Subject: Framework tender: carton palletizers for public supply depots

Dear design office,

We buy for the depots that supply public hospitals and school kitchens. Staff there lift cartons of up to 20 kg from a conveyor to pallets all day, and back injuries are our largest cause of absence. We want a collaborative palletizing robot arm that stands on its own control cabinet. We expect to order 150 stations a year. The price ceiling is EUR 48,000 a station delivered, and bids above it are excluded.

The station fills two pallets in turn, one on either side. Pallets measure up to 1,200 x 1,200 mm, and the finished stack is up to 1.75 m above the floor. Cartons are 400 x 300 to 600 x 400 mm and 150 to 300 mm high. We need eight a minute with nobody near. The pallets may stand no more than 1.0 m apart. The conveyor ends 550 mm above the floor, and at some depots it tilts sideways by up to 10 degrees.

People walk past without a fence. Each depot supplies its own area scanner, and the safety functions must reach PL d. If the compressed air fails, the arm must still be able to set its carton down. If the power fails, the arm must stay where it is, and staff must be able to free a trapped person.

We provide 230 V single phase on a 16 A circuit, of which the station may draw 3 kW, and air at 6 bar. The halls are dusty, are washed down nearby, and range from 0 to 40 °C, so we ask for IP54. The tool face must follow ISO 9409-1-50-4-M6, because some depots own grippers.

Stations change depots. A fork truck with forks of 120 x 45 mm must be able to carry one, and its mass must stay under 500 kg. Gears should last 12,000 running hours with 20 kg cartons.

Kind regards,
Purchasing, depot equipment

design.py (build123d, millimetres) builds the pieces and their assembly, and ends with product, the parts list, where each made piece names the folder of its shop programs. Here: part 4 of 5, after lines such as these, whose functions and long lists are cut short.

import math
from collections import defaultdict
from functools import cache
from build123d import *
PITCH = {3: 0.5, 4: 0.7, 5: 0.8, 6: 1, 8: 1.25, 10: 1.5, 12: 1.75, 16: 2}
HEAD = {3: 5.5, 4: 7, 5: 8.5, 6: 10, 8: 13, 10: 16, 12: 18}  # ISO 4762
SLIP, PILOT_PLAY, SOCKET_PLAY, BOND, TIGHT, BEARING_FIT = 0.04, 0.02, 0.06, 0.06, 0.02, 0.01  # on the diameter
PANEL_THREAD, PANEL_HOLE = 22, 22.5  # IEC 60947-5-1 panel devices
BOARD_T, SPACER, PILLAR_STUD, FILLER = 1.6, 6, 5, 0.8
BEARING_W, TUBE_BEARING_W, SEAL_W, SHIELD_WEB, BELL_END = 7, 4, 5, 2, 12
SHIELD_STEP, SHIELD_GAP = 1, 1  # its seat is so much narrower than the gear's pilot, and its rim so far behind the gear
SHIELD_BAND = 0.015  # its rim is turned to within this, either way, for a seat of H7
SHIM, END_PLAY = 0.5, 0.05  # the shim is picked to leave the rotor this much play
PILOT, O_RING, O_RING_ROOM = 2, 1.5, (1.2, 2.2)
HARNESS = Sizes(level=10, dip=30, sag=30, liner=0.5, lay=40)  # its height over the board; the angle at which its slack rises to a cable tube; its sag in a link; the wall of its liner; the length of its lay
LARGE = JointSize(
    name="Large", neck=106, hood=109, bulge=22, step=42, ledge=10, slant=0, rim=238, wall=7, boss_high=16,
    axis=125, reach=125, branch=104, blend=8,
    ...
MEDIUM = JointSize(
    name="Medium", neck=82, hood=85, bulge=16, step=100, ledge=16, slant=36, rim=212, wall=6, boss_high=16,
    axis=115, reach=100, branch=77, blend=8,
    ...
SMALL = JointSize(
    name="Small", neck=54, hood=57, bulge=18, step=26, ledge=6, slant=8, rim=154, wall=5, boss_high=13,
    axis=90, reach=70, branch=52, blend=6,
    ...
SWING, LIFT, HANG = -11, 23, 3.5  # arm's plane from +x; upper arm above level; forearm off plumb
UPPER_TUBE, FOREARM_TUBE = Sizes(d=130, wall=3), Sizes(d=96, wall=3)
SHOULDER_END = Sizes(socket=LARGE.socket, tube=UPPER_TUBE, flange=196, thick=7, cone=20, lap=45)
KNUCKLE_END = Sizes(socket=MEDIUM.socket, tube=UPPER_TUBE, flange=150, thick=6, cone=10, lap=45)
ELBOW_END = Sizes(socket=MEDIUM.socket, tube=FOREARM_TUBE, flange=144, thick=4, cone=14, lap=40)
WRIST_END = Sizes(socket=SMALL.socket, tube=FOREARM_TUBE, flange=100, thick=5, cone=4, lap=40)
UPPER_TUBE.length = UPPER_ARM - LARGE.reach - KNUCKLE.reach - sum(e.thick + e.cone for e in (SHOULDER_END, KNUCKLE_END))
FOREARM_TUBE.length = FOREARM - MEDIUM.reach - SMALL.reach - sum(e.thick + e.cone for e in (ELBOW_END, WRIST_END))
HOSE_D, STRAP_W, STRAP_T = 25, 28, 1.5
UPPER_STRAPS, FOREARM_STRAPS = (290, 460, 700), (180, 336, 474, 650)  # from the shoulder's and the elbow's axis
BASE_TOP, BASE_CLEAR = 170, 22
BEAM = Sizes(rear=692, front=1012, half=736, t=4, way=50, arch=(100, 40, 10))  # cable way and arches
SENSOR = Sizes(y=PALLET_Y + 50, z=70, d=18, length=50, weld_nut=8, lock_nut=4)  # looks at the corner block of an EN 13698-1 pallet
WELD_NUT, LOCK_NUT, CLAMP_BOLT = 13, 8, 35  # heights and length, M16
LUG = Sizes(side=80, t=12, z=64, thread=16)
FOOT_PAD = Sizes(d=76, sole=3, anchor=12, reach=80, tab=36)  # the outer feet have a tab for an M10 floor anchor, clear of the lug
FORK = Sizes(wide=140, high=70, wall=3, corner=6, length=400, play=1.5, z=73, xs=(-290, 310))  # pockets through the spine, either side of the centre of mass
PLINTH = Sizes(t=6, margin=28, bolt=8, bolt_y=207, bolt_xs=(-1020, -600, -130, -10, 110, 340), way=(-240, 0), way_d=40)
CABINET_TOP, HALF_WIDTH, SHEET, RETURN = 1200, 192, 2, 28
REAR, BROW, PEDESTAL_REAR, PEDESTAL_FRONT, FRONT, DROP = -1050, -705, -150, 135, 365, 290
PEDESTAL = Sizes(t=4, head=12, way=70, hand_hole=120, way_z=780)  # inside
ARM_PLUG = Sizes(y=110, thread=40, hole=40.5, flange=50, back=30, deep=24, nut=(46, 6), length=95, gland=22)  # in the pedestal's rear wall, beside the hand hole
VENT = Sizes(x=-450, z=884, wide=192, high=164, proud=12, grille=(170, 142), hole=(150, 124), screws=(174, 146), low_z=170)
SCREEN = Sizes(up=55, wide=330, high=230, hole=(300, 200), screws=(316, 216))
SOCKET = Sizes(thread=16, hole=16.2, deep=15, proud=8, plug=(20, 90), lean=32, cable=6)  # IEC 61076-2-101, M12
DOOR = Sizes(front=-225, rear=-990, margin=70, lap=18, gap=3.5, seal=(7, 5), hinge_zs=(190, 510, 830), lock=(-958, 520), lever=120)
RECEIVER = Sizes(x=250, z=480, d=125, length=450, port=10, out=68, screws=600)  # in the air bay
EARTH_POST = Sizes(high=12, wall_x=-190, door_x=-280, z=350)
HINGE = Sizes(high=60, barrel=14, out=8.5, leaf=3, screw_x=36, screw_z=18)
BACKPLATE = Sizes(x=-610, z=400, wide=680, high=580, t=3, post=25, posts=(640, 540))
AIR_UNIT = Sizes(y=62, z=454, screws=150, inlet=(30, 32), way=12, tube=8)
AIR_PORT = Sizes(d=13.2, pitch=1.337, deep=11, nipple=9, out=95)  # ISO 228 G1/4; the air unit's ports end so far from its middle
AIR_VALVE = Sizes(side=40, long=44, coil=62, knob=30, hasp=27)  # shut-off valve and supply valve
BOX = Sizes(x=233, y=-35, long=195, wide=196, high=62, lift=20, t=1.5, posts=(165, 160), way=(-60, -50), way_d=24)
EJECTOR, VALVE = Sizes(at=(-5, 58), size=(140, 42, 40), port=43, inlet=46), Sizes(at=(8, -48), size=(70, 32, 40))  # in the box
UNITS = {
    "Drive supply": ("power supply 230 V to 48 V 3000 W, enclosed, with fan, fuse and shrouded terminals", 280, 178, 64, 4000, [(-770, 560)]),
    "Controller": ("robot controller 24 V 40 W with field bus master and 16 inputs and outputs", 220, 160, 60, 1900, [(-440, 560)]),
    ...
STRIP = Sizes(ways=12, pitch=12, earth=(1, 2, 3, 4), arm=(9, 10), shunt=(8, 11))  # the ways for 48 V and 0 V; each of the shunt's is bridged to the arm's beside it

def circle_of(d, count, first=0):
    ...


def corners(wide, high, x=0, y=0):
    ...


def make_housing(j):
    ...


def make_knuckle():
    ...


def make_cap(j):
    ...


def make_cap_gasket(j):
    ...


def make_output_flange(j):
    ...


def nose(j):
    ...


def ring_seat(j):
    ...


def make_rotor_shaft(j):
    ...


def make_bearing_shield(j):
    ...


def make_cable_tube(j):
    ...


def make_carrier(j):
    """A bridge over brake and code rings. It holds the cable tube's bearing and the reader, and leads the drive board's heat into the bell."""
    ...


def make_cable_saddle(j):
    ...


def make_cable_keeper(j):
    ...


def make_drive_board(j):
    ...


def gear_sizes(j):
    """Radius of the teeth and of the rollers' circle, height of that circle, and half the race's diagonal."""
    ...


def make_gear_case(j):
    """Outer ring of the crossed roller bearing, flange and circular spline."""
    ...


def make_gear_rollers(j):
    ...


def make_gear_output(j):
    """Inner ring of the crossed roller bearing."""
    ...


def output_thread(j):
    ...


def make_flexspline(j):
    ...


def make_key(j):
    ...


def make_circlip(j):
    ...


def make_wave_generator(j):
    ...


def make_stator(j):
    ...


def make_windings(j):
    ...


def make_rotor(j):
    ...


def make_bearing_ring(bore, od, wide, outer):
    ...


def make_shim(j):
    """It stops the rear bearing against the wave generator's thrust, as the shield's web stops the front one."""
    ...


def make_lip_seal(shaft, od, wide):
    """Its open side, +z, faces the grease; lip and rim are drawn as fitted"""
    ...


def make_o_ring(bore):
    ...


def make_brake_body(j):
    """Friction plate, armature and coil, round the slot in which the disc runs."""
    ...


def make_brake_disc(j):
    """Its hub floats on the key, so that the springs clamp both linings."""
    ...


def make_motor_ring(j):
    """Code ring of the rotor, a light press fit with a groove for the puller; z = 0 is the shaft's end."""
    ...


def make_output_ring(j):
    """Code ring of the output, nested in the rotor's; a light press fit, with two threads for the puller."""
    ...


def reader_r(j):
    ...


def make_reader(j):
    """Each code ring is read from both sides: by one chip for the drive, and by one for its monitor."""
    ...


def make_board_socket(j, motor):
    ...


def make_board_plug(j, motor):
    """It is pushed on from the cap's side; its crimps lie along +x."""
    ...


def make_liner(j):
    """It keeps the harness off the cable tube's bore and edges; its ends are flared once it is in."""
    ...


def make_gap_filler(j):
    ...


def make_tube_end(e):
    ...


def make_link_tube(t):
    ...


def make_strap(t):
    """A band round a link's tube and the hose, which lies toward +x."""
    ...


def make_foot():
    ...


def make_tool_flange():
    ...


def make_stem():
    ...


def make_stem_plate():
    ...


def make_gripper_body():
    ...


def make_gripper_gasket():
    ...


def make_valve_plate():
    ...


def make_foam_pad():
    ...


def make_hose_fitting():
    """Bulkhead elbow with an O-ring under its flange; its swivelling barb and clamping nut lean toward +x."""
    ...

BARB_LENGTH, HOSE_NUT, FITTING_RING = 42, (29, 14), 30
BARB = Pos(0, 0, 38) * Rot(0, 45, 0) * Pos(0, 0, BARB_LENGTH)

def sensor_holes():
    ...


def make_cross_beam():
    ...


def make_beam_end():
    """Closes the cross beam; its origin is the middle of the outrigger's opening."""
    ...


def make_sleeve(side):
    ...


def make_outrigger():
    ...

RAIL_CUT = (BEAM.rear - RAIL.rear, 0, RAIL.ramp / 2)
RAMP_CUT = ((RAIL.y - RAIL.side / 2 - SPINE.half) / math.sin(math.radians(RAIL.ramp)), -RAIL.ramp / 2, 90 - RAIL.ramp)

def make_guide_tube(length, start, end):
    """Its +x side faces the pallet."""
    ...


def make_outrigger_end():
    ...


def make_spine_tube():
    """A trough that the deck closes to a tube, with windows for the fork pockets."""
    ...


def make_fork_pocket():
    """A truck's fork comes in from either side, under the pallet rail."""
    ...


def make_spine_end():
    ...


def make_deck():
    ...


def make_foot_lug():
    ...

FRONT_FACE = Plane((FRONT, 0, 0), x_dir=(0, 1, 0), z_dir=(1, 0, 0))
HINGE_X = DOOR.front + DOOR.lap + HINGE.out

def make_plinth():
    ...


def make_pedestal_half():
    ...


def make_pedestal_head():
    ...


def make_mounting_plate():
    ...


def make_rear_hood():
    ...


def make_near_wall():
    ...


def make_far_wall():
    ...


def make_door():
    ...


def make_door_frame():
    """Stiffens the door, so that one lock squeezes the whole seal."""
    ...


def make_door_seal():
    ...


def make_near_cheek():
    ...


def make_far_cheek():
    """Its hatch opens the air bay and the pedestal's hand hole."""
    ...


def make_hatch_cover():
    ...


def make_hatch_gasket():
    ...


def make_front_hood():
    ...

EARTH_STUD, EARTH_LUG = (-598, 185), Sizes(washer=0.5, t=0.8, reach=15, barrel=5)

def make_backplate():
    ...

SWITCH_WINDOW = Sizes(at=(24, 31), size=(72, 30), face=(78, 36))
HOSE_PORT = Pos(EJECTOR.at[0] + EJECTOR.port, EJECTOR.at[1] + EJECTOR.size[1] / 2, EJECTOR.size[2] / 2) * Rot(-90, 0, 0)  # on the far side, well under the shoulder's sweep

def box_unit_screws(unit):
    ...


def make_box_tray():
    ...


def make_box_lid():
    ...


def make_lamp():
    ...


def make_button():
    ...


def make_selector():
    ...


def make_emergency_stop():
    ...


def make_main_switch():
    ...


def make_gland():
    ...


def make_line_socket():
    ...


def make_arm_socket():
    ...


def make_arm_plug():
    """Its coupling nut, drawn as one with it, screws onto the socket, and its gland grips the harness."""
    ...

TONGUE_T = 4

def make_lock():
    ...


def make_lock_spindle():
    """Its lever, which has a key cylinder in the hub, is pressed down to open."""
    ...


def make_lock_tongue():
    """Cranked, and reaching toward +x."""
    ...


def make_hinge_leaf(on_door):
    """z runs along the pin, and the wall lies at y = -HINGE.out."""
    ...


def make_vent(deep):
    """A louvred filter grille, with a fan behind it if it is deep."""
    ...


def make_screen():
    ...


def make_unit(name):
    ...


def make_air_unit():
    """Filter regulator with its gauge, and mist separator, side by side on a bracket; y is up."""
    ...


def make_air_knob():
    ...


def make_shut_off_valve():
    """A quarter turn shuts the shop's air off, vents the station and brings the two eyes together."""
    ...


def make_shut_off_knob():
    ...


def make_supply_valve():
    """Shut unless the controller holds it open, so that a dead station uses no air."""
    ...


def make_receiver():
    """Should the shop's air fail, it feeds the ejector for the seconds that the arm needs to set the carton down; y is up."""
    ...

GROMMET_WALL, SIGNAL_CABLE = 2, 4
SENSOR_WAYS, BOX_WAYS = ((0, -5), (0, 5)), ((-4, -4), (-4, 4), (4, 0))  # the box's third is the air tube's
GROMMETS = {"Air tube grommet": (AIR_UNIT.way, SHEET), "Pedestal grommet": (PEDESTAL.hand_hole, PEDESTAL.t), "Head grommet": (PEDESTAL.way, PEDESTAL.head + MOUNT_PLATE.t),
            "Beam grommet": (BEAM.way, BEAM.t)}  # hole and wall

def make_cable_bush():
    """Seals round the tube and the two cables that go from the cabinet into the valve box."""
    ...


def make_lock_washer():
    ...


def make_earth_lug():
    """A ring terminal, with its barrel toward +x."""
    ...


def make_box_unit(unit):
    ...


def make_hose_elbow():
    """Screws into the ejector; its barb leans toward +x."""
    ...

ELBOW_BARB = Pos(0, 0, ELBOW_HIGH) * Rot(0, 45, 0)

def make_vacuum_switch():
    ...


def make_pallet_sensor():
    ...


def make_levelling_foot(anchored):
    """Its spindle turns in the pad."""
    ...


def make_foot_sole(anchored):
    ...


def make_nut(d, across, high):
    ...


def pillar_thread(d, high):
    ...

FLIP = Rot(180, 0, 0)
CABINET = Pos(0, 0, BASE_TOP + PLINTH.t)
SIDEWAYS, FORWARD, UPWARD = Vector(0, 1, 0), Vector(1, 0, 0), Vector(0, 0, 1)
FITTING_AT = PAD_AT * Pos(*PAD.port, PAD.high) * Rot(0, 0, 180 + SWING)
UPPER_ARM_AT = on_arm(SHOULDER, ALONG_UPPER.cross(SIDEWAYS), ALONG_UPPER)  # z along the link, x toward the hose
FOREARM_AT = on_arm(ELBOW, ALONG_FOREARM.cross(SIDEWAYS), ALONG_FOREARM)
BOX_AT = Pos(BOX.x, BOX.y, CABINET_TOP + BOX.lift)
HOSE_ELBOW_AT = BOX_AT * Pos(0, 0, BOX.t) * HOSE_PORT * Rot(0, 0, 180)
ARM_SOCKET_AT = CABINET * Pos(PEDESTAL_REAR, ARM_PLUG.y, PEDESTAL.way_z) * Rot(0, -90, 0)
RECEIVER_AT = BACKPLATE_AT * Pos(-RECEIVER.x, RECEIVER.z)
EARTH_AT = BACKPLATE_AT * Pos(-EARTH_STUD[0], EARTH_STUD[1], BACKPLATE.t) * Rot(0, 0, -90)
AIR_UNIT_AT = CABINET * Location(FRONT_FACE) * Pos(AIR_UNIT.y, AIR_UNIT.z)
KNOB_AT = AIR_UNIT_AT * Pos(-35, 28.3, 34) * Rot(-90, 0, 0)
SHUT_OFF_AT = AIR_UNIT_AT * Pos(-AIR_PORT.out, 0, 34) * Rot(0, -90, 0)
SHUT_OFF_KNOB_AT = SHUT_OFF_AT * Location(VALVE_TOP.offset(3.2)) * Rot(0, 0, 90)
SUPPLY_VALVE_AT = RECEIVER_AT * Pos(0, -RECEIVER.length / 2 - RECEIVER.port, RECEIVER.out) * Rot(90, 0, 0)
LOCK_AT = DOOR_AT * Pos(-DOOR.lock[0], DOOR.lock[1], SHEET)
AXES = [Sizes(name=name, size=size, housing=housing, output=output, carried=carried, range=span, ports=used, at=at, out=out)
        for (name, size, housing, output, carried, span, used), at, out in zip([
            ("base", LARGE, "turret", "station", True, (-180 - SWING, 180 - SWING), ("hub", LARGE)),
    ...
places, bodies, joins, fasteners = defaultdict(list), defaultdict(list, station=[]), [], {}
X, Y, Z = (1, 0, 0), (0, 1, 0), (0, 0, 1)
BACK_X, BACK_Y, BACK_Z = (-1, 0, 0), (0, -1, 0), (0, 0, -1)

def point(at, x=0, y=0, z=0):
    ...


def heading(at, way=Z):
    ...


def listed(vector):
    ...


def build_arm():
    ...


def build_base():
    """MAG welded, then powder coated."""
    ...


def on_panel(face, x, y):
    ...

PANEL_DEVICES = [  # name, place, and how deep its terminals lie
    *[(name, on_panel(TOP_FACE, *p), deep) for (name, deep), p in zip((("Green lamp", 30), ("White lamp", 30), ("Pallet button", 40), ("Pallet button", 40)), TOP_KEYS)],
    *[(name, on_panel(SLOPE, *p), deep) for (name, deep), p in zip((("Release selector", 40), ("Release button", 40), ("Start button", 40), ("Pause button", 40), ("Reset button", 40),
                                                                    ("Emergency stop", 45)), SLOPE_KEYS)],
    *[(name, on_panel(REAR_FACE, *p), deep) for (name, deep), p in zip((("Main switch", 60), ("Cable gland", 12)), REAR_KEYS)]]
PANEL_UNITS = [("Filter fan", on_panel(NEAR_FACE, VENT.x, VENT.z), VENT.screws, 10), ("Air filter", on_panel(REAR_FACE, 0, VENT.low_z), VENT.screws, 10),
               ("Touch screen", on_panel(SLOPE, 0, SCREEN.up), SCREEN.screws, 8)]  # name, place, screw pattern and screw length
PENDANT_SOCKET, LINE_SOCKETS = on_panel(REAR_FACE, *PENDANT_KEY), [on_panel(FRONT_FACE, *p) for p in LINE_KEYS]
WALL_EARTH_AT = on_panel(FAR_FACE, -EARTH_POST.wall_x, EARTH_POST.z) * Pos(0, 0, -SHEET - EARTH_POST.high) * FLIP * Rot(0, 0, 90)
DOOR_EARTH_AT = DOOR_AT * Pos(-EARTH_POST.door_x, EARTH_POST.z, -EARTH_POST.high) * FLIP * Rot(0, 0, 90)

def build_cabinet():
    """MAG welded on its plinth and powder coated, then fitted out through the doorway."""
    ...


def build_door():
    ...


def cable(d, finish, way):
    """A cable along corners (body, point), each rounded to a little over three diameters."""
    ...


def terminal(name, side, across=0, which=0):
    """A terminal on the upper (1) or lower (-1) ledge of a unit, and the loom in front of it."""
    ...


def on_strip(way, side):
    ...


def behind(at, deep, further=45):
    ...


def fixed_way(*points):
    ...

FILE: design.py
def cabinet_wiring():
    t, device = terminal, {(name, k): (at, deep) for k, (name, at, deep) in enumerate(PANEL_DEVICES)}
    switch, gland = (next(v for (name, _), v in device.items() if name == wanted) for wanted in ("Main switch", "Cable gland"))
    stop, selector, release = (next(v for (name, _), v in device.items() if name == wanted) for wanted in ("Emergency stop", "Release selector", "Release button"))
    signals = [v for (name, _), v in device.items() if name.endswith(("lamp", "button")) and v is not release]
    contact, arm_pin = (lambda unit, x: behind(unit[0] * Pos(x, 0), unit[1])), (lambda x: behind(ARM_SOCKET_AT * Pos(x, 0) * FLIP, ARM_PLUG.back))
    fan, screen = PANEL_UNITS[0][1], PANEL_UNITS[2][1]
    way_z, (hole_x, hole_y), inlet = CABINET.position.Z + PEDESTAL.way_z, PLINTH.way, point(gland[0])
    box_way, floor_z = point(BOX_AT, *BOX.way), BOX_AT.position.Z + BOX.t
    to_box = lambda dx, dy, y, end: fixed_way((-260, y, way_z), (box_way.X + dx, y, way_z), (box_way.X + dx, box_way.Y + dy, way_z + 100), (box_way.X + dx, box_way.Y + dy, floor_z + 30), *end)
    cord = fixed_way((inlet.X - 400, inlet.Y, 6), (inlet.X - 150, inlet.Y, 6), (inlet.X - 150, inlet.Y, inlet.Z), (inlet.X + 120, inlet.Y, inlet.Z))
    lug_z = EARTH_LUG.washer + EARTH_LUG.barrel / 2
    from_lug = lambda at, out, body="station": [(body, point(at, EARTH_LUG.reach + x, 0, z)) for x, z in ((0, lug_z), (25, lug_z), (25, out))]
    pole = lambda x, y: behind(switch[0] * Pos(x, y, 0), switch[1], 60)
    in_loom = lambda way: way + fixed_way((way[-1][1].X, 20, way[-1][1].Z))  # in front of the units
    door_loop = fixed_way((EARTH_POST.door_x, 40, CABINET.position.Z + 30))  # slack for the door's swing
    from_socket = lambda k: behind(LINE_SOCKETS[k], SOCKET.deep, FRONT - PEDESTAL_FRONT - 35) + fixed_way(*[(x, -46 + 8 * k, way_z) for x in (PEDESTAL_FRONT + 20, -260)])
    core, (valve_way, switch_way, _), over_forks = LARGE.wire, BOX_WAYS, FORK.z + FORK.high / 2 + SIGNAL_CABLE
    links = [(6, "black", pole(-5, 5), t("Breaker", 1)), (6, "black", t("Breaker", -1), t("Mains filter", -1)),
             (6, "black", t("Mains filter", 1, -15), t("Drive supply", -1, -110)), (5, "black", t("Mains filter", 1, 15), t("Logic supply", 1, -30)),
             (core, "red", t("Drive supply", -1, 110), t("Drive fuse", 1)), (core, "red", t("Drive fuse", -1), t("Contactor", 1, -12)),
             (core, "red", t("Contactor", -1, -12), t("Contactor", -1, -12, 1)), (core, "red", t("Contactor", 1, -12, 1), on_strip(STRIP.arm[0], -1)),
             (core, "blue", t("Drive supply", -1, 80), on_strip(STRIP.arm[1], -1)),
             (6, "red", t("Shunt", 1, 80), on_strip(STRIP.shunt[0], 1)), (6, "blue", t("Shunt", 1, 95), on_strip(STRIP.shunt[1], 1)),
             (4, "green", pole(5, 5) + fixed_way((BACKPLATE.x, 60, CABINET.position.Z + 150)), on_strip(STRIP.earth[0], -1)), (4, "green", from_lug(EARTH_AT, 160), on_strip(STRIP.earth[1], -1)),
             (4, "green", from_lug(WALL_EARTH_AT, 100), on_strip(STRIP.earth[2], -1)), (4, "green", from_lug(DOOR_EARTH_AT, 60, "door") + door_loop, on_strip(STRIP.earth[3], -1)),
             (6, "grey", t("Logic supply", -1, 30), t("Buffer", 1, -35)), (6, "grey", t("Buffer", -1, -35), t("Branch breaker", -1)),
             (4, "grey", t("Branch breaker", 1, -15), t("Controller", -1, -90)), (4, "grey", t("Branch breaker", 1, -9), t("Controller", -1, -75)),
             (4, "grey", t("Branch breaker", 1, -3), behind(screen * Pos(30, 0), 36)), (4, "grey", t("Branch breaker", 1, 15), t("Safety controller", -1, 10)),
             (3, "grey", t("Branch breaker", 1, 9), arm_pin(-6)), (3, "green", on_strip(STRIP.earth[3], 1), arm_pin(-12)), (3, "grey", t("Controller", -1, 40), arm_pin(13)),
             (3, "violet", t("Branch breaker", 1, 3), contact(release, -6)), (3, "violet", contact(release, 0), arm_pin(8)), (3, "yellow", contact(release, 6), t("Safety controller", 1, 20)),
             (5, "yellow", in_loom(contact(selector, -4)), t("Safety controller", 1, 36)), (3, "grey", in_loom(contact(selector, 4)), t("Buffer", 1, 20)), (3, "grey", in_loom(pole(7, -4)), t("Buffer", 1, 0)),
             (3, "black", fixed_way(*[point(SUPPLY_VALVE_AT, x, 0, AIR_VALVE.long / 2) for x in (AIR_VALVE.coil, 85)], *[(x, 28, way_z) for x in (RECEIVER.x - 85, -260)]), t("Controller", 1, 50)),
             (3, "yellow", t("Safety controller", 1, -12), t("Contactor", 1, 14)), (3, "yellow", t("Safety controller", -1, -12), t("Contactor", -1, 14, 1)),
             (4, "yellow", behind(*stop), t("Safety controller", 1, 12)), (4, "grey", t("Safety controller", 1), t("Controller", -1, 20)),
             (5, "yellow", from_socket(0), t("Safety controller", 1, -45)), (5, "yellow", from_socket(1), t("Safety controller", 1, -30)),
             (5, "yellow", behind(PENDANT_SOCKET, SOCKET.deep), t("Safety controller", 1, 28)), (5, "grey", from_socket(2), t("Controller", 1, 90)),
             (3, "black", fixed_way(*[point(RECEIVER_AT, x, RECEIVER.length / 2 + 5, RECEIVER.out) for x in (11, 60)], *[(x, 20, way_z) for x in (RECEIVER.x - 60, -260)]), t("Controller", 1, 100)),
             (6, "grey", behind(screen, 36), t("Controller", 1, -95)), (4, "grey", behind(fan * Pos(-68, -55, 0), 55), t("Controller", 1, 40)),
             *[(3.5, "grey", behind(*v), t("Controller", 1, -80 + 15 * k)) for k, v in enumerate(signals)]]
    return [cable(10, "black rubber", cord + pole(0, -5)[::-1]),
            *[cable(d, f"{colour} plastic", start + end[::-1]) for d, colour, start, end in links],
            cable(SIGNAL_CABLE, "grey plastic", t("Controller", 1, 60) + to_box(*valve_way, -22, [point(BOX_AT, VALVE.at[0] - VALVE.size[0] / 2, BOX.way[1] - 11, BOX.t + 30)])),
            cable(SIGNAL_CABLE, "grey plastic", t("Controller", 1, 75) + to_box(*switch_way, -14, [])[:-1]
                  + fixed_way(*[point(BOX_AT, x, y, z) for x, y, z in ((BOX.way[0] + switch_way[0], BOX.way[1] + switch_way[1], 52), (30, -20, 52), (48, 0, 52),
                                                                       (62, 0, 36), (BOX.long / 2 - 20, 0, 36))])),
            *[cable(SIGNAL_CABLE, "black plastic", t("Controller", -1, 70 + 2 * v) + fixed_way(
                (hole_x + u, hole_y + v, 520), (hole_x + u, hole_y + v, over_forks), (FORK.xs[1] + FORK.wide, v, over_forks), (BEAM.rear - 80, v, z),
                (BEAM.rear + 110, v, z), (BEAM.rear + 110, y, z), (BEAM.rear + BEAM.t + SENSOR.length, y, z)))
              for (u, v), (y, z) in zip(SENSOR_WAYS, sensor_holes())]]


def lying(z, *points):
    """Points of a line cable that lies flat at the height z."""
    spots = [Vector(x, y, z + SOCKET.cable / 2 + 0.2) for x, y in points]
    return [("station", p, (b - a).normalized()) for a, p, b in zip(spots[:1] + spots, spots, spots[1:] + spots[-1:])]


def line_cables():
    """Over the deck and the beam to the scanner, the outside stop and the conveyor; the conveyor's cable hangs from an angled plug."""
    (thick, length), hanging = SOCKET.plug, -UPWARD.rotate(Axis.X, -SOCKET.lean)
    knee = point(LINE_SOCKETS[2], z=SOCKET.proud + thick / 2)
    tail = knee + hanging * length
    starts = [*[[("station", point(at, z=z), FORWARD) for z in (SOCKET.proud, 50)] for at in LINE_SOCKETS[:2]], [("station", tail, hanging), ("station", tail + (12, -32, -55), None)]]
    runs = (((575, -228), (750, -235), (900, -90)), ((605, -80), (800, -140), (900, -70)), ((470, 0), (600, 110), (900, 60)))
    cables = [cable(thick, "grey plastic", fixed_way(knee - hanging * thick / 2, tail))]
    for start, run, finish in zip(starts, runs, ("grey plastic", "grey plastic", "black rubber")):
        y = run[-1][1] + 50
        way = start + lying(BASE_TOP, *run, (BEAM.front, y)) + lying(0, (BEAM.front + 200, y + 40), (BEAM.front + 300, y + 50))
        cables.append(slack(SOCKET.cable, finish, way))
    return cables


def slack(d, finish, way):
    """A hose that runs smoothly through (body, point, direction or None)."""
    aim = lambda k: way[k][2] or ((way[k + 1][1] - way[k][1]).normalized() + (way[k][1] - way[k - 1][1]).normalized()).normalized()
    return {"d": d, "finish": finish, "through": [[body, listed(p), listed(aim(k))] for k, (body, p, _) in enumerate(way)]}


def air_lines():
    """Shop air through the shut-off valve to the filters, through supply valve and receiver to the valves, and on to the ejector's drive and blow-off ports; its vacuum also goes to the switch."""
    port, free = (lambda x: ("station", point(AIR_UNIT_AT, x, 0, 34), SIDEWAYS)), (lambda *points: [("station", Vector(*p), None) for p in points])
    hole, box_way = point(on_panel(FRONT_FACE, *AIR_UNIT.inlet)), point(BOX_AT, BOX.way[0] + BOX_WAYS[2][0], BOX.way[1])
    valve = point(BOX_AT, VALVE.at[0] - VALVE.size[0] / 2, BOX.way[1], BOX.t + 28)
    bottom, top = point(SUPPLY_VALVE_AT, z=AIR_VALVE.long), point(RECEIVER_AT, 0, RECEIVER.length / 2 + RECEIVER.port, RECEIVER.out)
    supply = [("station", Vector(560, 900, 5), -SIDEWAYS),
              *free((590, 610, 90), (645, 420, 450), (640, 220, 605), (560, 45, 575), (490, -80, 455), (455, -150, 350), (420, -230, 430), (400, -190, 590)), port(-AIR_PORT.out - AIR_VALVE.long)]
    loop = [port(AIR_PORT.out), *free((420, 265, 560), (480, 330, 395), (510, 265, 280), (470, 120, 210)), ("station", hole + FORWARD * 15, -FORWARD)]
    feed = slack(AIR_UNIT.tube, "orange plastic", loop)
    feed["through"] += cable(AIR_UNIT.tube, "orange plastic", fixed_way(hole, (bottom.X, hole.Y, hole.Z), (bottom.X, bottom.Y, hole.Z + 60), bottom))["through"]
    riser = fixed_way(top, top + UPWARD * 50, (box_way.X, box_way.Y, top.Z + 150), (box_way.X, box_way.Y, valve.Z), valve)
    inner = fixed_way(*[point(BOX_AT, x, y, BOX.t + 8) for x, y in ((VALVE.at[0] + VALVE.size[0] / 2, VALVE.at[1]), (86, VALVE.at[1]), (86, EJECTOR.inlet), (EJECTOR.at[0] + EJECTOR.size[0] / 2, EJECTOR.inlet))])
    blow_off = fixed_way(*[point(BOX_AT, VALVE.at[0], unit.at[1] + side * unit.size[1] / 2, BOX.t + 20) for unit, side in ((VALVE, 1), (EJECTOR, -1))])
    sensing = fixed_way(*[point(BOX_AT, x, EJECTOR.inlet, SWITCH_WINDOW.at[1]) for x in (EJECTOR.at[0] + EJECTOR.size[0] / 2, BOX.long / 2 - 20)])
    return [slack(10, "orange plastic", supply), feed, *[cable(d, "orange plastic", way) for d, way in ((AIR_UNIT.tube, riser), (6, inner), (6, blow_off), (4, sensing))]]


def hose():
    """The vacuum hose: close round the foot, where the shoulder passes highest, then with slack round the base joint, over the elbow and at the wrist."""
    arm = lambda *p: point(Rot(0, 0, SWING), *p)
    upper, fore = ((t.d + HOSE_D) / 2 + 0.5 for t in (UPPER_TUBE, FOREARM_TUBE))
    start, end = HOSE_ELBOW_AT * ELBOW_BARB * Pos(0, 0, BARB_LENGTH), FITTING_AT * BARB
    way = [("station", start.position, heading(start)),
           *[("station", Vector(*p), None) for p in ((190, 131, 1250), (140, 110, 1272), (119, 58, 1292), (119, -15, 1297), (86, -88, 1296), (5, -142, 1280), (-85, -168, 1266), (-185, -148, 1266), (-300, -70, 1302))],
           *[("turret", Vector(*p), None) for p in ((-335, 40, 1372), (-270, 170, 1450))],
           *[("upper arm", point(UPPER_ARM_AT, x, y, z), None) for x, y, z in ((150, 0, -75), (130, 0, 100))],
           *[("upper arm", point(UPPER_ARM_AT, upper, 0, z), heading(UPPER_ARM_AT)) for z in UPPER_STRAPS],
           *[("upper arm", arm(*p), None) for p in ((815, 250, 1905), (936, 205, 1933))],
           *[("forearm", arm(*p), None) for p in ((1008, 115, 1902), (988, 55, 1800))], ("forearm", point(FOREARM_AT, MEDIUM.branch + HOSE_D / 2 + 2, 0, MEDIUM.reach), None),
           *[("forearm", point(FOREARM_AT, fore, 0, z), heading(FOREARM_AT)) for z in FOREARM_STRAPS],
           *[("forearm", arm(*p), None) for p in ((1000, 38, 1050), (978, 15, 940))],
           *[("gripper", arm(*p), None) for p in ((885, 0, 860), (775, 35, 830), (735, 120, 830), (792, 195, 852), (888, 205, 868))],
           ("gripper", end.position, -heading(end))]
    return slack(HOSE_D, "black rubber", way)


# ================================================================ what each piece is
WHITE, BLACK, YELLOW = "#f2f2f2 paint", "#1a1a1d paint", "#e8d21e paint"


def folder(name):
    return name.lower().replace(" ", "_")


def made(material, finish, *names):
    return {name: {"folder": folder(name), "material": material, "finish": finish} for name in names}


def bought(what, material, finish, grams, threads=(), **more):
    return {"bought": what, "material": material, "finish": finish, "grams": grams, **({"threads": list(threads)} if threads else {}), **more}


def thread(d, start, end, male=False, pitch=None):
    return {"male": male, "d": d, "pitch": pitch or PITCH[d], "from": listed(start), "to": listed(end)}


def panel_thread(deep, male=True, start=0):
    return [thread(PANEL_THREAD, (0, 0, start), (0, 0, start - deep), male, 1.5)]


def o_ring(bore):
    return {"bought": f"ORING {bore:g}x{O_RING}", "material": "rubber NBR"}

def joint_pieces(j):
    g, m, b, (bore, od) = j.gear, j.motor, j.brake, j.bearing
    gear = f"strain wave reducer, high-torque hollow unit {g.size} with crossed roller output bearing for a tilting moment of {g.tilt} N m, {g.ratio} to 1, {g.rated} N m"
    motor = f"frameless torque motor {m.od} x {m.stack}, bore {m.bore}, {m.torque} N m, 48 V {m.amps} A, wound for {g.ratio * j.speed // 6} rpm, with thermistor"
    brake, bearing = f"spring-applied brake {b.torque} N m, 24 V, hollow, {b.od} x {b.high}", f"thin section bearing {bore} x {od} x {BEARING_W}, radial, sealed"
    key, clip, (journal, seat) = j.key, j.clip, j.tube_bearing
    tube_bearing = f"thin section bearing {journal} x {seat} x {TUBE_BEARING_W}, radial, sealed"
    threads = [thread(g.out_screw, (x, y, j.face), (x, y, j.face + output_thread(j))) for x, y in circle_of(g.out_circle, g.out_count)]
    pieces = {
        **made("aluminium A356", WHITE, "housing"), **made("aluminium 6061-T6", WHITE, "cap"), **made("rubber NBR", "black rubber", "cap gasket"),
        **made("aluminium 7075-T6", "anodised aluminium", "output flange"), **made("aluminium 6061-T6", "anodised aluminium", "bearing shield", "carrier"),
        **made("alloy steel 42CrMo4", "ground steel", "rotor shaft"), **made("steel C45", "ground steel", "cable tube"), **made("FR4", "green", "drive board"),
        **made("PA12", "black plastic", "cable saddle", "cable keeper"),
        **{f"{what} {half}": bought(f"{what} connector, board socket and angled crimp plug, keyed and latching, 80 V, {poles}", "brass contacts in nylon", colour, grams)
           for what, poles, colour in (("supply", f"2 x {j.plug.amps} A and 8 x 2 A", "black plastic"), ("motor", f"3 x {j.plug.amps} A", "orange plastic"))
           for half, grams in zip(("socket", "plug"), j.plug.grams)},
        "liner": bought(f"PTFE sleeving {j.tube[1] - 2 * HARNESS.liner:g} x {j.tube[1]}, cut to length", "PTFE", "white plastic", round(0.0069 * HARNESS.liner * j.tube[1] * j.carrier), flexible=True),
        "gear case": bought(gear, "alloy steel", "grey steel", g.grams[0]), "gear rollers": bought(gear, "bearing steel", "ground steel", g.grams[1]),
        "gear output": bought(gear, "bearing steel", "bright steel", g.grams[2], threads),
        "flexspline": bought(gear, "alloy steel", "bright steel", g.grams[3]), "wave generator": bought(gear, "bearing steel", "blackened steel", g.grams[4]),
        "stator": bought(motor, "laminated silicon steel", "steel", m.grams[0]), "windings": bought(motor, "copper, potted", "copper", m.grams[1]),
        "rotor": bought(motor, "steel ring with neodymium magnets", "nickel", m.grams[2]),
        "bearing inner ring": bought(bearing, "bearing steel", "ground steel", j.bearing_grams[0]),
        "bearing outer ring": bought(bearing, "bearing steel", "ground steel", j.bearing_grams[1]),
        "tube bearing inner ring": bought(tube_bearing, "bearing steel", "ground steel", round(journal / 9, 1)),
        "tube bearing outer ring": bought(tube_bearing, "bearing steel", "ground steel", round(seat / 8, 1)),
        "shim": bought(f"bearing shim {od - 4} x {od} x {SHIM}, in steps of 0.05", "steel", "bright steel", round(od / 42, 1)),
        "key": bought(f"parallel key DIN6885 A {key.w} x {key.w} x {key.length}, steel C45", "steel C45", "bright steel", round(0.0072 * key.w ** 2 * key.length, 2)),
        "circlip": bought(f"shaft circlip DIN 471 {nose(j)} x {clip.t}, groove {clip.groove} x {clip.t + 0.1:g}", "spring steel", "blackened steel",
                          round(0.02 * clip.groove * clip.wide * clip.t, 1), flexible=True),
        "gap filler": bought("thermal gap filler, 3.5 W/m K, insulating, dispensed and cured", "silicone", "#7fa8d8 rubber", round(0.003 * FILLER * math.prod(j.land.size), 1)),
        "shaft seal": bought(f"shaft seal {bore} x {od} x {SEAL_W}, NBR", "rubber NBR", "black rubber", round(od / 7)),
        "neck seal": bought(f"shaft seal {j.socket.d} x {j.seal[0]} x {j.seal[1]}, NBR", "rubber NBR", "black rubber", round(j.seal[0] / 6)),
        "tube seal": bought(f"shaft seal {j.tube[0]} x {j.tube_seal[0]} x {j.tube_seal[1]}, NBR", "rubber NBR", "black rubber", round(j.tube[0] / 12)),
        "O-ring": o_ring(g.body), "socket ring": o_ring(j.socket.d - 2 * O_RING),
        "brake body": bought(brake, "mild steel S235", "zinc steel", b.grams[0]), "brake disc": bought(brake, "steel hub with linings", "dark grey steel", b.grams[1]),
        "motor code ring": bought(f"magnetic code ring of the motor's encoder, bore {ring_seat(j)}, absolute 17 bit", "stainless steel 430", "blackened steel", round(1.2 * bore)),
        "output code ring": bought(f"magnetic code ring of the output's encoder, bore {journal}, absolute 20 bit", "stainless steel 430", "blackened steel", round(0.45 * bore)),
        "encoder reader": bought(f"dual magnetic encoder reader 5 V, two separate channels, bore {seat - 2}", "FR4", "blue plastic", round(0.4 * reader_r(j)))}
    return {f"{j.name} {name}": {**entry, **({"folder": folder(f"{j.name} {name}")} if "folder" in entry else {})} for name, entry in pieces.items()}


def pillar_entry(d, high, stud):
    return bought(f"hexagon standoff M{d} x {high:g}, male and female", "brass C360", "nickel", round(0.0066 * HEAD[d] ** 2 * high, 1),
                  [thread(d, (0, 0, 0), (0, 0, -stud), True), thread(d, (0, 0, high), (0, 0, high - pillar_thread(d, high)))])


def pieces():
    button = lambda what, finish: bought(f"{what}, 22 mm, 24 V", "PA6", finish, 45, panel_thread(14))
    bezel = lambda holes, deep: [thread(4, (x, y, 0), (x, y, deep)) for x, y in corners(*holes)]
    box_threads = lambda unit: [thread(4, (x, y, 0), (x, y, 9)) for x, y in box_unit_screws(unit)]
    hinge, lock = "cabinet hinge 60 x 85, 180 degrees", f"quarter-turn cabinet lock with lever handle {DOOR.lever}, key cylinder and detent"
    air, foot = "filter regulator and mist separator G1/4, 10 bar, with gauge and locking knob", f"swivel levelling foot {FOOT_PAD.d}, M16 x 70, with anti-slip rubber sole"
    arm = "circular connector M40, panel socket and plug with cord grip, keyed, 2 x 70 A, earth and 8 x 2 A"
    shut_off = "lockable 3/2 shut-off and exhaust valve G1/4, 10 bar, quarter turn with detent, with silencer"
    nipple = [thread(AIR_PORT.d, (0, 0, 0), (0, 0, -AIR_PORT.nipple), True, AIR_PORT.pitch)]
    air_port = lambda unit, valve: [thread(AIR_PORT.d, *[point(unit.inverse() * valve, z=z) for z in (0, -AIR_PORT.deep)], pitch=AIR_PORT.pitch)]
    spindle = [thread(LUG.thread, (0, 0, 28), (0, 0, 100), True)]
    fine_nut = lambda d, pitch, high: [thread(d, (0, 0, 0), (0, 0, high), pitch=pitch)]
    return {
        **joint_pieces(LARGE), **joint_pieces(MEDIUM), **joint_pieces(SMALL),
        **made("aluminium A356", WHITE, "Foot", "Knuckle"),
        **made("aluminium 6061-T6", BLACK, "Upper arm tube", "Forearm tube", "Shoulder tube end", "Knuckle tube end", "Elbow tube end", "Wrist tube end", "Gripper body"),
        **made("aluminium 6061-T6", "black anodised aluminium", "Valve plate"),
        **made("aluminium 7075-T6", "anodised aluminium", "Tool flange"), **made("aluminium 6061-T6", "anodised aluminium", "Stem", "Stem plate"),
        **made("rubber NBR", "black rubber", "Gripper gasket", "Hatch gasket"), **made("foam", "#202022 foam", "Foam pad", "Door seal"),
        **made("mild steel S235", BLACK, "Cross beam", "Beam end", "Near sleeve", "Far sleeve", "Spine tube", "Spine end", "Fork pocket", "Deck", "Foot lug", "Pallet rail", "Pallet ramp", "Mounting plate"),
        **made("mild steel S235", YELLOW, "Outrigger", "Outrigger end"), "Outrigger lug": {"folder": "foot_lug", "material": "mild steel S235", "finish": YELLOW},
        **made("mild steel S235", WHITE, "Plinth", "Pedestal half", "Pedestal head", "Door frame"),
        **made("steel DC01", WHITE, "Rear hood", "Near wall", "Far wall", "Door", "Near cheek", "Far cheek", "Hatch cover", "Front hood"),
        **made("aluminium 5052-H32", BLACK, "Valve box tray", "Valve box lid"), **made("galvanised steel DX51D", "zinc steel", "Backplate"),
        **{name: bought(unit[0], "steel and plastics", "light grey paint", unit[4]) for name, unit in UNITS.items()},
        "Green lamp": bought("dome signal lamp 56, LED 24 V 2 W, green", "PC", "#46e070 plastic", 70, panel_thread(14)),
        "White lamp": bought("dome signal lamp 56, LED 24 V 2 W, white", "PC", "white plastic", 70, panel_thread(14)),
        "Pallet button": button("push button for pallet ready", "#4a5a30 plastic"), "Start button": button("start push button", "green plastic"),
        "Pause button": button("pause push button", "yellow plastic"), "Reset button": button("reset push button", "blue plastic"),
        "Release selector": button("key switch with seven positions, off and one for each brake", "black plastic"), "Release button": button("hold-to-run push button, two make contacts", "white plastic"),
        "Emergency stop": button("emergency stop button, twist release, two break contacts", "red plastic"),
        "Main switch": bought("rotary main switch 230 V 25 A, two poles and an auxiliary contact, shrouded terminals, with earth terminal", "PA6", "red plastic", 160, panel_thread(14)),
        "Cable gland": bought("cable gland M22 with cord grip for 8 to 11", "PA6", "black plastic", 14, panel_thread(12)),
        "Line socket": bought("circular connector M12 A, 8 pins, panel, front mount, 30 V, 2 A, IP67 unmated", "brass C360", "nickel", 21,
                              [thread(SOCKET.thread, (0, 0, 0), (0, 0, -SOCKET.deep), True, 1.5)]),
        "Arm socket": bought(arm, "zinc", "nickel", 210, [thread(ARM_PLUG.thread, (0, 0, 0), (0, 0, -ARM_PLUG.deep), True, 1.5)]),
        "Arm plug": bought(arm, "zinc", "nickel", 320, [thread(ARM_PLUG.thread, (0, 0, -ARM_PLUG.deep / 2), (0, 0, -ARM_PLUG.deep - 1), pitch=1.5)]),
        "Arm socket nut": bought("panel nut M40 x 1.5", "brass C360", "nickel", 29, fine_nut(ARM_PLUG.thread, 1.5, ARM_PLUG.nut[1])),
        "Socket nut": bought("panel nut M16 x 1.5", "brass C360", "nickel", 2.8, fine_nut(SOCKET.thread, 1.5, 3)),
        "Panel nut": bought("panel nut M22 x 1.5", "brass C360", "nickel", 9, panel_thread(5, False, 5)),
        "Filter fan": bought("filter fan 24 V 8 W, IP54, with finger guard", "ABS", "#b9bcbc plastic", 620, bezel(VENT.screws, 10)),
        "Air filter": bought("inlet filter grille, IP54", "ABS", "#b9bcbc plastic", 210, bezel(VENT.screws, 10)),
        "Touch screen": bought("touch screen 13.3 inch, 24 V 15 W", "aluminium and glass", "dark grey paint", 2100, bezel(SCREEN.screws, 8)),
        "Lock": bought(lock, "zinc", "black paint", 35, panel_thread(12)), "Lock spindle": bought(lock, "zinc", "black paint", 190, [thread(5, (0, 0, -12.8 - TONGUE_T), (0, 0, -5))]),
        "Lock tongue": bought("cranked tongue 44 for a cabinet lock", "steel", "zinc steel", 28),
        "Door leaf": bought(hinge, "zinc", "black paint", 55), "Wall leaf": bought(hinge, "zinc", "black paint", 75),
        "Air unit": bought(air, "aluminium", "#b4c4de paint", 720, air_port(AIR_UNIT_AT, SHUT_OFF_AT)), "Regulator knob": bought(air, "PA6", "black plastic", 40),
        "Shut-off valve": bought(shut_off, "aluminium", "#b4c4de paint", 170, nipple), "Shut-off knob": bought(shut_off, "PA6", "red plastic", 15),
        "Supply valve": bought("solenoid valve 24 V 3 W, G1/4, 2/2 normally closed, with push-in port", "aluminium", "anodised aluminium", 240, nipple),
        "Ejector": bought("multistage vacuum ejector, 6 bar, 300 l/min, with vacuum filter, non-return valve, blow-off port, silencer and push-in ports", "aluminium", "grey paint", 420,
                          box_threads(EJECTOR) + [thread(PANEL_THREAD, point(HOSE_PORT), point(HOSE_PORT, z=-15), pitch=1.5)]),
        "Solenoid valve": bought("double solenoid valve 24 V 3 W, IP65: 3/2 normally open for suction, 2/2 normally closed for blow-off, with push-in ports", "aluminium", "anodised aluminium", 210, box_threads(VALVE)),
        "Air receiver": bought("air receiver 5 l, 10 bar, with non-return valve, pressure switch 24 V and drain", "aluminium", "anodised aluminium", 2100, air_port(RECEIVER_AT, SUPPLY_VALVE_AT)),
        "Vacuum switch": bought("digital vacuum switch 24 V, IP65, with display, snap-in", "PBT", "white plastic", 60),
        "Hose elbow": bought("swivel hose elbow 45 degrees, M22 x 1.5, barb 19, with clamping nut", "PA6", "black plastic", 25, panel_thread(12)),
        "Hose fitting": bought("bulkhead hose elbow 45 degrees, M22 x 1.5, barb 19, with clamping nut", "aluminium", "bright aluminium", 85, panel_thread(14)),
        "Fitting ring": o_ring(FITTING_RING),
        "Pallet sensor": bought("photoelectric sensor M18 x 1, 24 V", "brass C360", "nickel", 60, [thread(SENSOR.d, (0, 0, 0), (0, 0, -SENSOR.length), True, 1)]),
        "Levelling foot": bought(f"{foot} and anchor tab", "steel", "zinc steel", 550, spindle), "Foot sole": bought(f"{foot} and anchor tab", "rubber NBR", "black rubber", 23),
        "Beam foot": bought(foot, "steel", "zinc steel", 440, spindle), "Beam foot sole": bought(foot, "rubber NBR", "black rubber", 16),
        "Sensor nut": bought("thin nut M18 x 1", "brass C360", "nickel", 8, fine_nut(SENSOR.d, 1, SENSOR.lock_nut)),
        "Weld nut M18": bought("weld nut M18 x 1", "mild steel S235", BLACK, 15, fine_nut(SENSOR.d, 1, SENSOR.weld_nut)),
        "Weld post": bought("flanged weld standoff M6 x 25", "mild steel S235", "steel", 25, [thread(6, (0, 0, BACKPLATE.post), (0, 0, 3))]),
        "Earth post": bought("earth stud: flanged weld standoff M4 x 12, its face left bare", "mild steel S235", "steel", 6, [thread(4, (0, 0, EARTH_POST.high), (0, 0, 3))]),
        "Weld nut M16": bought("weld nut M16", "mild steel S235", BLACK, 30, [thread(16, (0, 0, 0), (0, 0, WELD_NUT))]),
        "Lock nut M16": {"bought": "ISO4035 M16", "finish": "zinc steel"}, "Clinch nut M4": {"bought": "CLINCH M4"},
        **{name: bought(f"grommet {hole - 2 * GROMMET_WALL} x {hole} x {t}", "rubber EPDM", "black rubber", round(0.008 * hole * (t + 5), 1)) for name, (hole, t) in GROMMETS.items()},
        "Plinth grommet": bought(f"sealing grommet {PLINTH.way_d} x {PLINTH.t}, IP65, for two cables of {SIGNAL_CABLE}", "rubber EPDM", "black rubber", 14),
        "Cable bush": bought(f"sealing cable bush for holes of {BOX.way_d}, {BOX.lift} between the walls, IP65, for one tube and two cables", "rubber EPDM", "black rubber", 14),
        "Lock washer": bought("serrated lock washer DIN 6798 A 4.3", "spring steel", "zinc steel", 0.1),
        "Earth lug": bought("earth lug: crimped ring terminal M4, 4 mm2", "copper", "tin", 1.5),
        "Nut M16": {"bought": "ISO4032 M16"},
        "Upper arm strap": bought("hook and loop strap 28 x 500", "fabric", "black fabric", 14, flexible=True),
        "Forearm strap": bought("hook and loop strap 28 x 400", "fabric", "black fabric", 11, flexible=True),
        f"Pillar M3x{SPACER}": pillar_entry(3, SPACER, PILLAR_STUD),
        **{f"Pillar M4x{high:g}": pillar_entry(4, high, 8) for high in (BOX.lift, BOX.high - 2 * BOX.t)},
        **fasteners}


def tolerances():
    """Each bearing shield stays tight in its seat at both limits."""
    held = {}
    for j in (LARGE, MEDIUM, SMALL):
        seat, z = j.gear.body - SHIELD_STEP, (j.back + SHIELD_GAP + j.shield) / 2
        held[f"{j.name} housing"] = {"features": [{"at": [seat / 2, 0, z], "size": "H7"}]}
        held[f"{j.name} bearing shield"] = {"features": [{"at": [(seat + j.shield_fit) / 2, 0, z], "size": [-SHIELD_BAND, SHIELD_BAND]}]}
    return held


def joints():
    out = []
    for axis in AXES:
        on, moves = (axis.output, axis.housing) if axis.carried else (axis.housing, axis.output)
        line = {"type": "hinge", "axis": listed(heading(axis.at))}
        out += [{"name": axis.name, "on": on, "moves": moves, "at": listed(point(axis.at, z=gear_sizes(axis.size)[2])), "range": list(axis.range), **line},
                {"name": f"{axis.name} rotor", "on": axis.housing, "moves": f"{axis.name} rotor", "at": listed(point(axis.at, z=axis.size.stack)), **line}]
    return out + [
        {"name": "door", "type": "hinge", "on": "station", "moves": "door", "at": listed(point(CABINET, HINGE_X, HALF_WIDTH + HINGE.out, DOOR.hinge_zs[1])),
         "axis": list(BACK_Z), "range": [0, 170], "after": {"latch": 90}, "holds_by": "hand"},
        {"name": "latch", "type": "hinge", "on": "door", "moves": "latch", "at": listed(LOCK_AT.position), "axis": list(Y), "range": [0, 90], "holds_by": ["Lock-1", "Lock spindle-1"]},
        {"name": "regulator", "type": "hinge", "on": "station", "moves": "regulator", "at": listed(KNOB_AT.position), "axis": list(Z), "holds_by": ["Air unit-1", "Regulator knob-1"]},
        {"name": "shut-off", "type": "hinge", "on": "station", "moves": "shut-off", "at": listed(SHUT_OFF_KNOB_AT.position), "axis": list(BACK_X), "range": [0, 90],
         "holds_by": ["Shut-off valve-1", "Shut-off knob-1"]}]


def move(base, shoulder, elbow, turn, seconds, roll=0):
    return {"move": {"base": base, "shoulder": shoulder, "elbow": elbow, "wrist pitch": shoulder - elbow, "wrist roll": roll, "tool turn": turn}, "seconds": seconds}


def copies(name, shape):
    return [at * shape for at in places[name]]


if __name__ == "__main__":
    order = build_base() + build_cabinet() + build_arm() + build_door()
    assembly = Compound(children=[
        *copies("Cross beam", make_cross_beam()),  # Cross beam
        *copies("Beam end", make_beam_end()),  # Beam end
        *copies("Outrigger", make_outrigger()),  # Outrigger
        *copies("Outrigger end", make_outrigger_end()),  # Outrigger end
        *copies("Spine tube", make_spine_tube()),  # Spine tube
        *copies("Spine end", make_spine_end()),  # Spine end
        *copies("Deck", make_deck()),  # Deck
        *copies("Foot lug", make_foot_lug()),  # Foot lug
        *copies("Pallet rail", make_guide_tube(*RAIL_CUT)),  # Pallet rail
        *copies("Pallet ramp", make_guide_tube(*RAMP_CUT)),  # Pallet ramp
        *copies("Levelling foot", make_levelling_foot(True)),  # Levelling foot
        *copies("Foot sole", make_foot_sole(True)),  # Foot sole
        *copies("Beam foot", make_levelling_foot(False)),  # Beam foot
        *copies("Beam foot sole", make_foot_sole(False)),  # Beam foot sole
        *copies("Fork pocket", make_fork_pocket()),  # Fork pocket
        *copies("Pallet sensor", make_pallet_sensor()),  # Pallet sensor
        *copies("Plinth", make_plinth()),  # Plinth
        *copies("Pedestal half", make_pedestal_half()),  # Pedestal half
        *copies("Pedestal head", make_pedestal_head()),  # Pedestal head
        *copies("Mounting plate", make_mounting_plate()),  # Mounting plate
        *copies("Rear hood", make_rear_hood()),  # Rear hood
        *copies("Near wall", make_near_wall()),  # Near wall
        *copies("Far wall", make_far_wall()),  # Far wall
        *copies("Door", make_door()),  # Door
        *copies("Door seal", make_door_seal()),  # Door seal
        *copies("Near cheek", make_near_cheek()),  # Near cheek
        *copies("Far cheek", make_far_cheek()),  # Far cheek
        *copies("Hatch cover", make_hatch_cover()),  # Hatch cover
        *copies("Hatch gasket", make_hatch_gasket()),  # Hatch gasket
        *copies("Door frame", make_door_frame()),  # Door frame
        *copies("Front hood", make_front_hood()),  # Front hood
        *copies("Backplate", make_backplate()),  # Backplate
        *copies("Emergency stop", make_emergency_stop()),  # Emergency stop
        *copies("Main switch", make_main_switch()),  # Main switch
        *copies("Lock", make_lock()),  # Lock
        *copies("Lock spindle", make_lock_spindle()),  # Lock spindle
        *copies("Lock tongue", make_lock_tongue()),  # Lock tongue
        *copies("Air unit", make_air_unit()),  # Air unit
        *copies("Vacuum switch", make_vacuum_switch()),  # Vacuum switch
        *copies("Hose elbow", make_hose_elbow()),  # Hose elbow
        *copies("Foot", make_foot()),  # Foot
        *copies("Knuckle", make_knuckle()),  # Knuckle
        *copies("Tool flange", make_tool_flange()),  # Tool flange
        *copies("Stem", make_stem()),  # Stem
        *copies("Stem plate", make_stem_plate()),  # Stem plate
        *copies("Gripper body", make_gripper_body()),  # Gripper body
        *copies("Gripper gasket", make_gripper_gasket()),  # Gripper gasket
        *copies("Valve plate", make_valve_plate()),  # Valve plate
        *copies("Foam pad", make_foam_pad()),  # Foam pad
        *copies("Hose fitting", make_hose_fitting()),  # Hose fitting
        *copies("Cable bush", make_cable_bush()),  # Cable bush
        *copies("Lock washer", make_lock_washer()),  # Lock washer
        *copies("Earth lug", make_earth_lug()),  # Earth lug
        *copies("Near sleeve", make_sleeve(-1)),  # Near sleeve
        *copies("Far sleeve", make_sleeve(1)),  # Far sleeve
        *copies("Outrigger lug", make_foot_lug()),  # Outrigger lug
        *copies("Valve box tray", make_box_tray()),  # Valve box tray
        *copies("Valve box lid", make_box_lid()),  # Valve box lid
        *copies("Green lamp", make_lamp()),  # Green lamp
        *copies("White lamp", make_lamp()),  # White lamp
        *copies("Pallet button", make_button()),  # Pallet button
        *copies("Start button", make_button()),  # Start button
        *copies("Pause button", make_button()),  # Pause button
        *copies("Reset button", make_button()),  # Reset button
        *copies("Cable gland", make_gland()),  # Cable gland
        *copies("Line socket", make_line_socket()),  # Line socket
        *copies("Air receiver", make_receiver()),  # Air receiver
        *copies("Filter fan", make_vent(55)),  # Filter fan
        *copies("Air filter", make_vent(12)),  # Air filter
        *copies("Touch screen", make_screen()),  # Touch screen
        *copies("Door leaf", make_hinge_leaf(True)),  # Door leaf
        *copies("Wall leaf", make_hinge_leaf(False)),  # Wall leaf
        *copies("Regulator knob", make_air_knob()),  # Regulator knob
        *copies("Ejector", make_box_unit(EJECTOR)),  # Ejector
        *copies("Solenoid valve", make_box_unit(VALVE)),  # Solenoid valve
        *copies("Drive supply", make_unit("Drive supply")),  # Drive supply
        *copies("Controller", make_unit("Controller")),  # Controller
        *copies("Breaker", make_unit("Breaker")),  # Breaker
        *copies("Mains filter", make_unit("Mains filter")),  # Mains filter
        *copies("Logic supply", make_unit("Logic supply")),  # Logic supply
        *copies("Contactor", make_unit("Contactor")),  # Contactor
        *copies("Safety controller", make_unit("Safety controller")),  # Safety controller
        *copies("Drive fuse", make_unit("Drive fuse")),  # Drive fuse
        *copies("Branch breaker", make_unit("Branch breaker")),  # Branch breaker
        *copies("Buffer", make_unit("Buffer")),  # Buffer
        *copies("Release selector", make_selector()),  # Release selector
        *copies("Release button", make_button()),  # Release button
        *copies("Arm socket", make_arm_socket()),  # Arm socket
        *copies("Arm plug", make_arm_plug()),  # Arm plug
        *copies("Arm socket nut", make_nut(ARM_PLUG.thread, *ARM_PLUG.nut)),  # Arm socket nut
        *copies("Shut-off valve", make_shut_off_valve()),  # Shut-off valve
        *copies("Shut-off knob", make_shut_off_knob()),  # Shut-off knob
        *copies("Supply valve", make_supply_valve()),  # Supply valve
        *copies("Shunt", make_unit("Shunt")),  # Shunt
        *copies("Terminal strip", make_unit("Terminal strip")),  # Terminal strip
        *copies("Upper arm tube", make_link_tube(UPPER_TUBE)),  # Upper arm tube
        *copies("Forearm tube", make_link_tube(FOREARM_TUBE)),  # Forearm tube
        *copies("Upper arm strap", make_strap(UPPER_TUBE)),  # Upper arm strap
        *copies("Forearm strap", make_strap(FOREARM_TUBE)),  # Forearm strap
        *copies("Shoulder tube end", make_tube_end(SHOULDER_END)),  # Shoulder tube end
        *copies("Knuckle tube end", make_tube_end(KNUCKLE_END)),  # Knuckle tube end
        *copies("Elbow tube end", make_tube_end(ELBOW_END)),  # Elbow tube end
        *copies("Wrist tube end", make_tube_end(WRIST_END)),  # Wrist tube end
        *copies("Large housing", make_housing(LARGE)),  # Large housing
        *copies("Large cap", make_cap(LARGE)),  # Large cap
        *copies("Large cap gasket", make_cap_gasket(LARGE)),  # Large cap gasket
        *copies("Large output flange", make_output_flange(LARGE)),  # Large output flange
        *copies("Large rotor shaft", make_rotor_shaft(LARGE)),  # Large rotor shaft
        *copies("Large bearing shield", make_bearing_shield(LARGE)),  # Large bearing shield
        *copies("Large cable tube", make_cable_tube(LARGE)),  # Large cable tube
        *copies("Large carrier", make_carrier(LARGE)),  # Large carrier
        *copies("Large gap filler", make_gap_filler(LARGE)),  # Large gap filler
        *copies("Large drive board", make_drive_board(LARGE)),  # Large drive board
        *copies("Large cable saddle", make_cable_saddle(LARGE)),  # Large cable saddle
        *copies("Large cable keeper", make_cable_keeper(LARGE)),  # Large cable keeper
        *copies("Large liner", make_liner(LARGE)),  # Large liner
        *copies("Large supply socket", make_board_socket(LARGE, False)),  # Large supply socket
        *copies("Large supply plug", make_board_plug(LARGE, False)),  # Large supply plug
        *copies("Large motor socket", make_board_socket(LARGE, True)),  # Large motor socket
        *copies("Large motor plug", make_board_plug(LARGE, True)),  # Large motor plug
        *copies("Large gear case", make_gear_case(LARGE)),  # Large gear case
        *copies("Large gear rollers", make_gear_rollers(LARGE)),  # Large gear rollers
        *copies("Large gear output", make_gear_output(LARGE)),  # Large gear output
        *copies("Large flexspline", make_flexspline(LARGE)),  # Large flexspline
        *copies("Large wave generator", make_wave_generator(LARGE)),  # Large wave generator
        *copies("Large stator", make_stator(LARGE)),  # Large stator
        *copies("Large windings", make_windings(LARGE)),  # Large windings
        *copies("Large rotor", make_rotor(LARGE)),  # Large rotor
        *copies("Large shim", make_shim(LARGE)),  # Large shim
        *copies("Large key", make_key(LARGE)),  # Large key
        *copies("Large circlip", make_circlip(LARGE)),  # Large circlip
        *copies("Large brake body", make_brake_body(LARGE)),  # Large brake body
        *copies("Large brake disc", make_brake_disc(LARGE)),  # Large brake disc
        *copies("Large motor code ring", make_motor_ring(LARGE)),  # Large motor code ring
        *copies("Large output code ring", make_output_ring(LARGE)),  # Large output code ring
        *copies("Large encoder reader", make_reader(LARGE)),  # Large encoder reader
        *copies("Large bearing inner ring", make_bearing_ring(*LARGE.bearing, BEARING_W, False)),  # Large bearing inner ring
        *copies("Large bearing outer ring", make_bearing_ring(*LARGE.bearing, BEARING_W, True)),  # Large bearing outer ring
        *copies("Large tube bearing inner ring", make_bearing_ring(*LARGE.tube_bearing, TUBE_BEARING_W, False)),  # Large tube bearing inner ring
        *copies("Large tube bearing outer ring", make_bearing_ring(*LARGE.tube_bearing, TUBE_BEARING_W, True)),  # Large tube bearing outer ring
        *copies("Large O-ring", make_o_ring(LARGE.gear.body)),  # Large O-ring
        *copies("Large socket ring", make_o_ring(LARGE.socket.d - 2 * O_RING)),  # Large socket ring
        *copies("Large tube seal", make_lip_seal(LARGE.tube[0], *LARGE.tube_seal)),  # Large tube seal
        *copies("Large shaft seal", make_lip_seal(*LARGE.bearing, SEAL_W)),  # Large shaft seal
        *copies("Large neck seal", make_lip_seal(LARGE.socket.d - SOCKET_PLAY, *LARGE.seal)),  # Large neck seal
        *copies("Medium housing", make_housing(MEDIUM)),  # Medium housing
        *copies("Medium cap", make_cap(MEDIUM)),  # Medium cap
        *copies("Medium cap gasket", make_cap_gasket(MEDIUM)),  # Medium cap gasket
        *copies("Medium output flange", make_output_flange(MEDIUM)),  # Medium output flange
        *copies("Medium rotor shaft", make_rotor_shaft(MEDIUM)),  # Medium rotor shaft
        *copies("Medium bearing shield", make_bearing_shield(MEDIUM)),  # Medium bearing shield
        *copies("Medium cable tube", make_cable_tube(MEDIUM)),  # Medium cable tube
        *copies("Medium carrier", make_carrier(MEDIUM)),  # Medium carrier
        *copies("Medium gap filler", make_gap_filler(MEDIUM)),  # Medium gap filler
        *copies("Medium drive board", make_drive_board(MEDIUM)),  # Medium drive board
        *copies("Medium cable saddle", make_cable_saddle(MEDIUM)),  # Medium cable saddle
        *copies("Medium cable keeper", make_cable_keeper(MEDIUM)),  # Medium cable keeper
        *copies("Medium liner", make_liner(MEDIUM)),  # Medium liner
        *copies("Medium supply socket", make_board_socket(MEDIUM, False)),  # Medium supply socket
        *copies("Medium supply plug", make_board_plug(MEDIUM, False)),  # Medium supply plug
        *copies("Medium motor socket", make_board_socket(MEDIUM, True)),  # Medium motor socket
        *copies("Medium motor plug", make_board_plug(MEDIUM, True)),  # Medium motor plug
        *copies("Medium gear case", make_gear_case(MEDIUM)),  # Medium gear case
        *copies("Medium gear rollers", make_gear_rollers(MEDIUM)),  # Medium gear rollers
        *copies("Medium gear output", make_gear_output(MEDIUM)),  # Medium gear output
        *copies("Medium flexspline", make_flexspline(MEDIUM)),  # Medium flexspline
        *copies("Medium wave generator", make_wave_generator(MEDIUM)),  # Medium wave generator
        *copies("Medium stator", make_stator(MEDIUM)),  # Medium stator
        *copies("Medium windings", make_windings(MEDIUM)),  # Medium windings

        *copies("Medium rotor", make_rotor(MEDIUM)),  # Medium rotor
        *copies("Medium shim", make_shim(MEDIUM)),  # Medium shim
        *copies("Medium key", make_key(MEDIUM)),  # Medium key
        *copies("Medium circlip", make_circlip(MEDIUM)),  # Medium circlip
        *copies("Medium brake body", make_brake_body(MEDIUM)),  # Medium brake body
        *copies("Medium brake disc", make_brake_disc(MEDIUM)),  # Medium brake disc
        *copies("Medium motor code ring", make_motor_ring(MEDIUM)),  # Medium motor code ring
        *copies("Medium output code ring", make_output_ring(MEDIUM)),  # Medium output code ring
        *copies("Medium encoder reader", make_reader(MEDIUM)),  # Medium encoder reader
        *copies("Medium bearing inner ring", make_bearing_ring(*MEDIUM.bearing, BEARING_W, False)),  # Medium bearing inner ring
        *copies("Medium bearing outer ring", make_bearing_ring(*MEDIUM.bearing, BEARING_W, True)),  # Medium bearing outer ring
        *copies("Medium tube bearing inner ring", make_bearing_ring(*MEDIUM.tube_bearing, TUBE_BEARING_W, False)),  # Medium tube bearing inner ring
        *copies("Medium tube bearing outer ring", make_bearing_ring(*MEDIUM.tube_bearing, TUBE_BEARING_W, True)),  # Medium tube bearing outer ring
        *copies("Medium O-ring", make_o_ring(MEDIUM.gear.body)),  # Medium O-ring
        *copies("Medium socket ring", make_o_ring(MEDIUM.socket.d - 2 * O_RING)),  # Medium socket ring
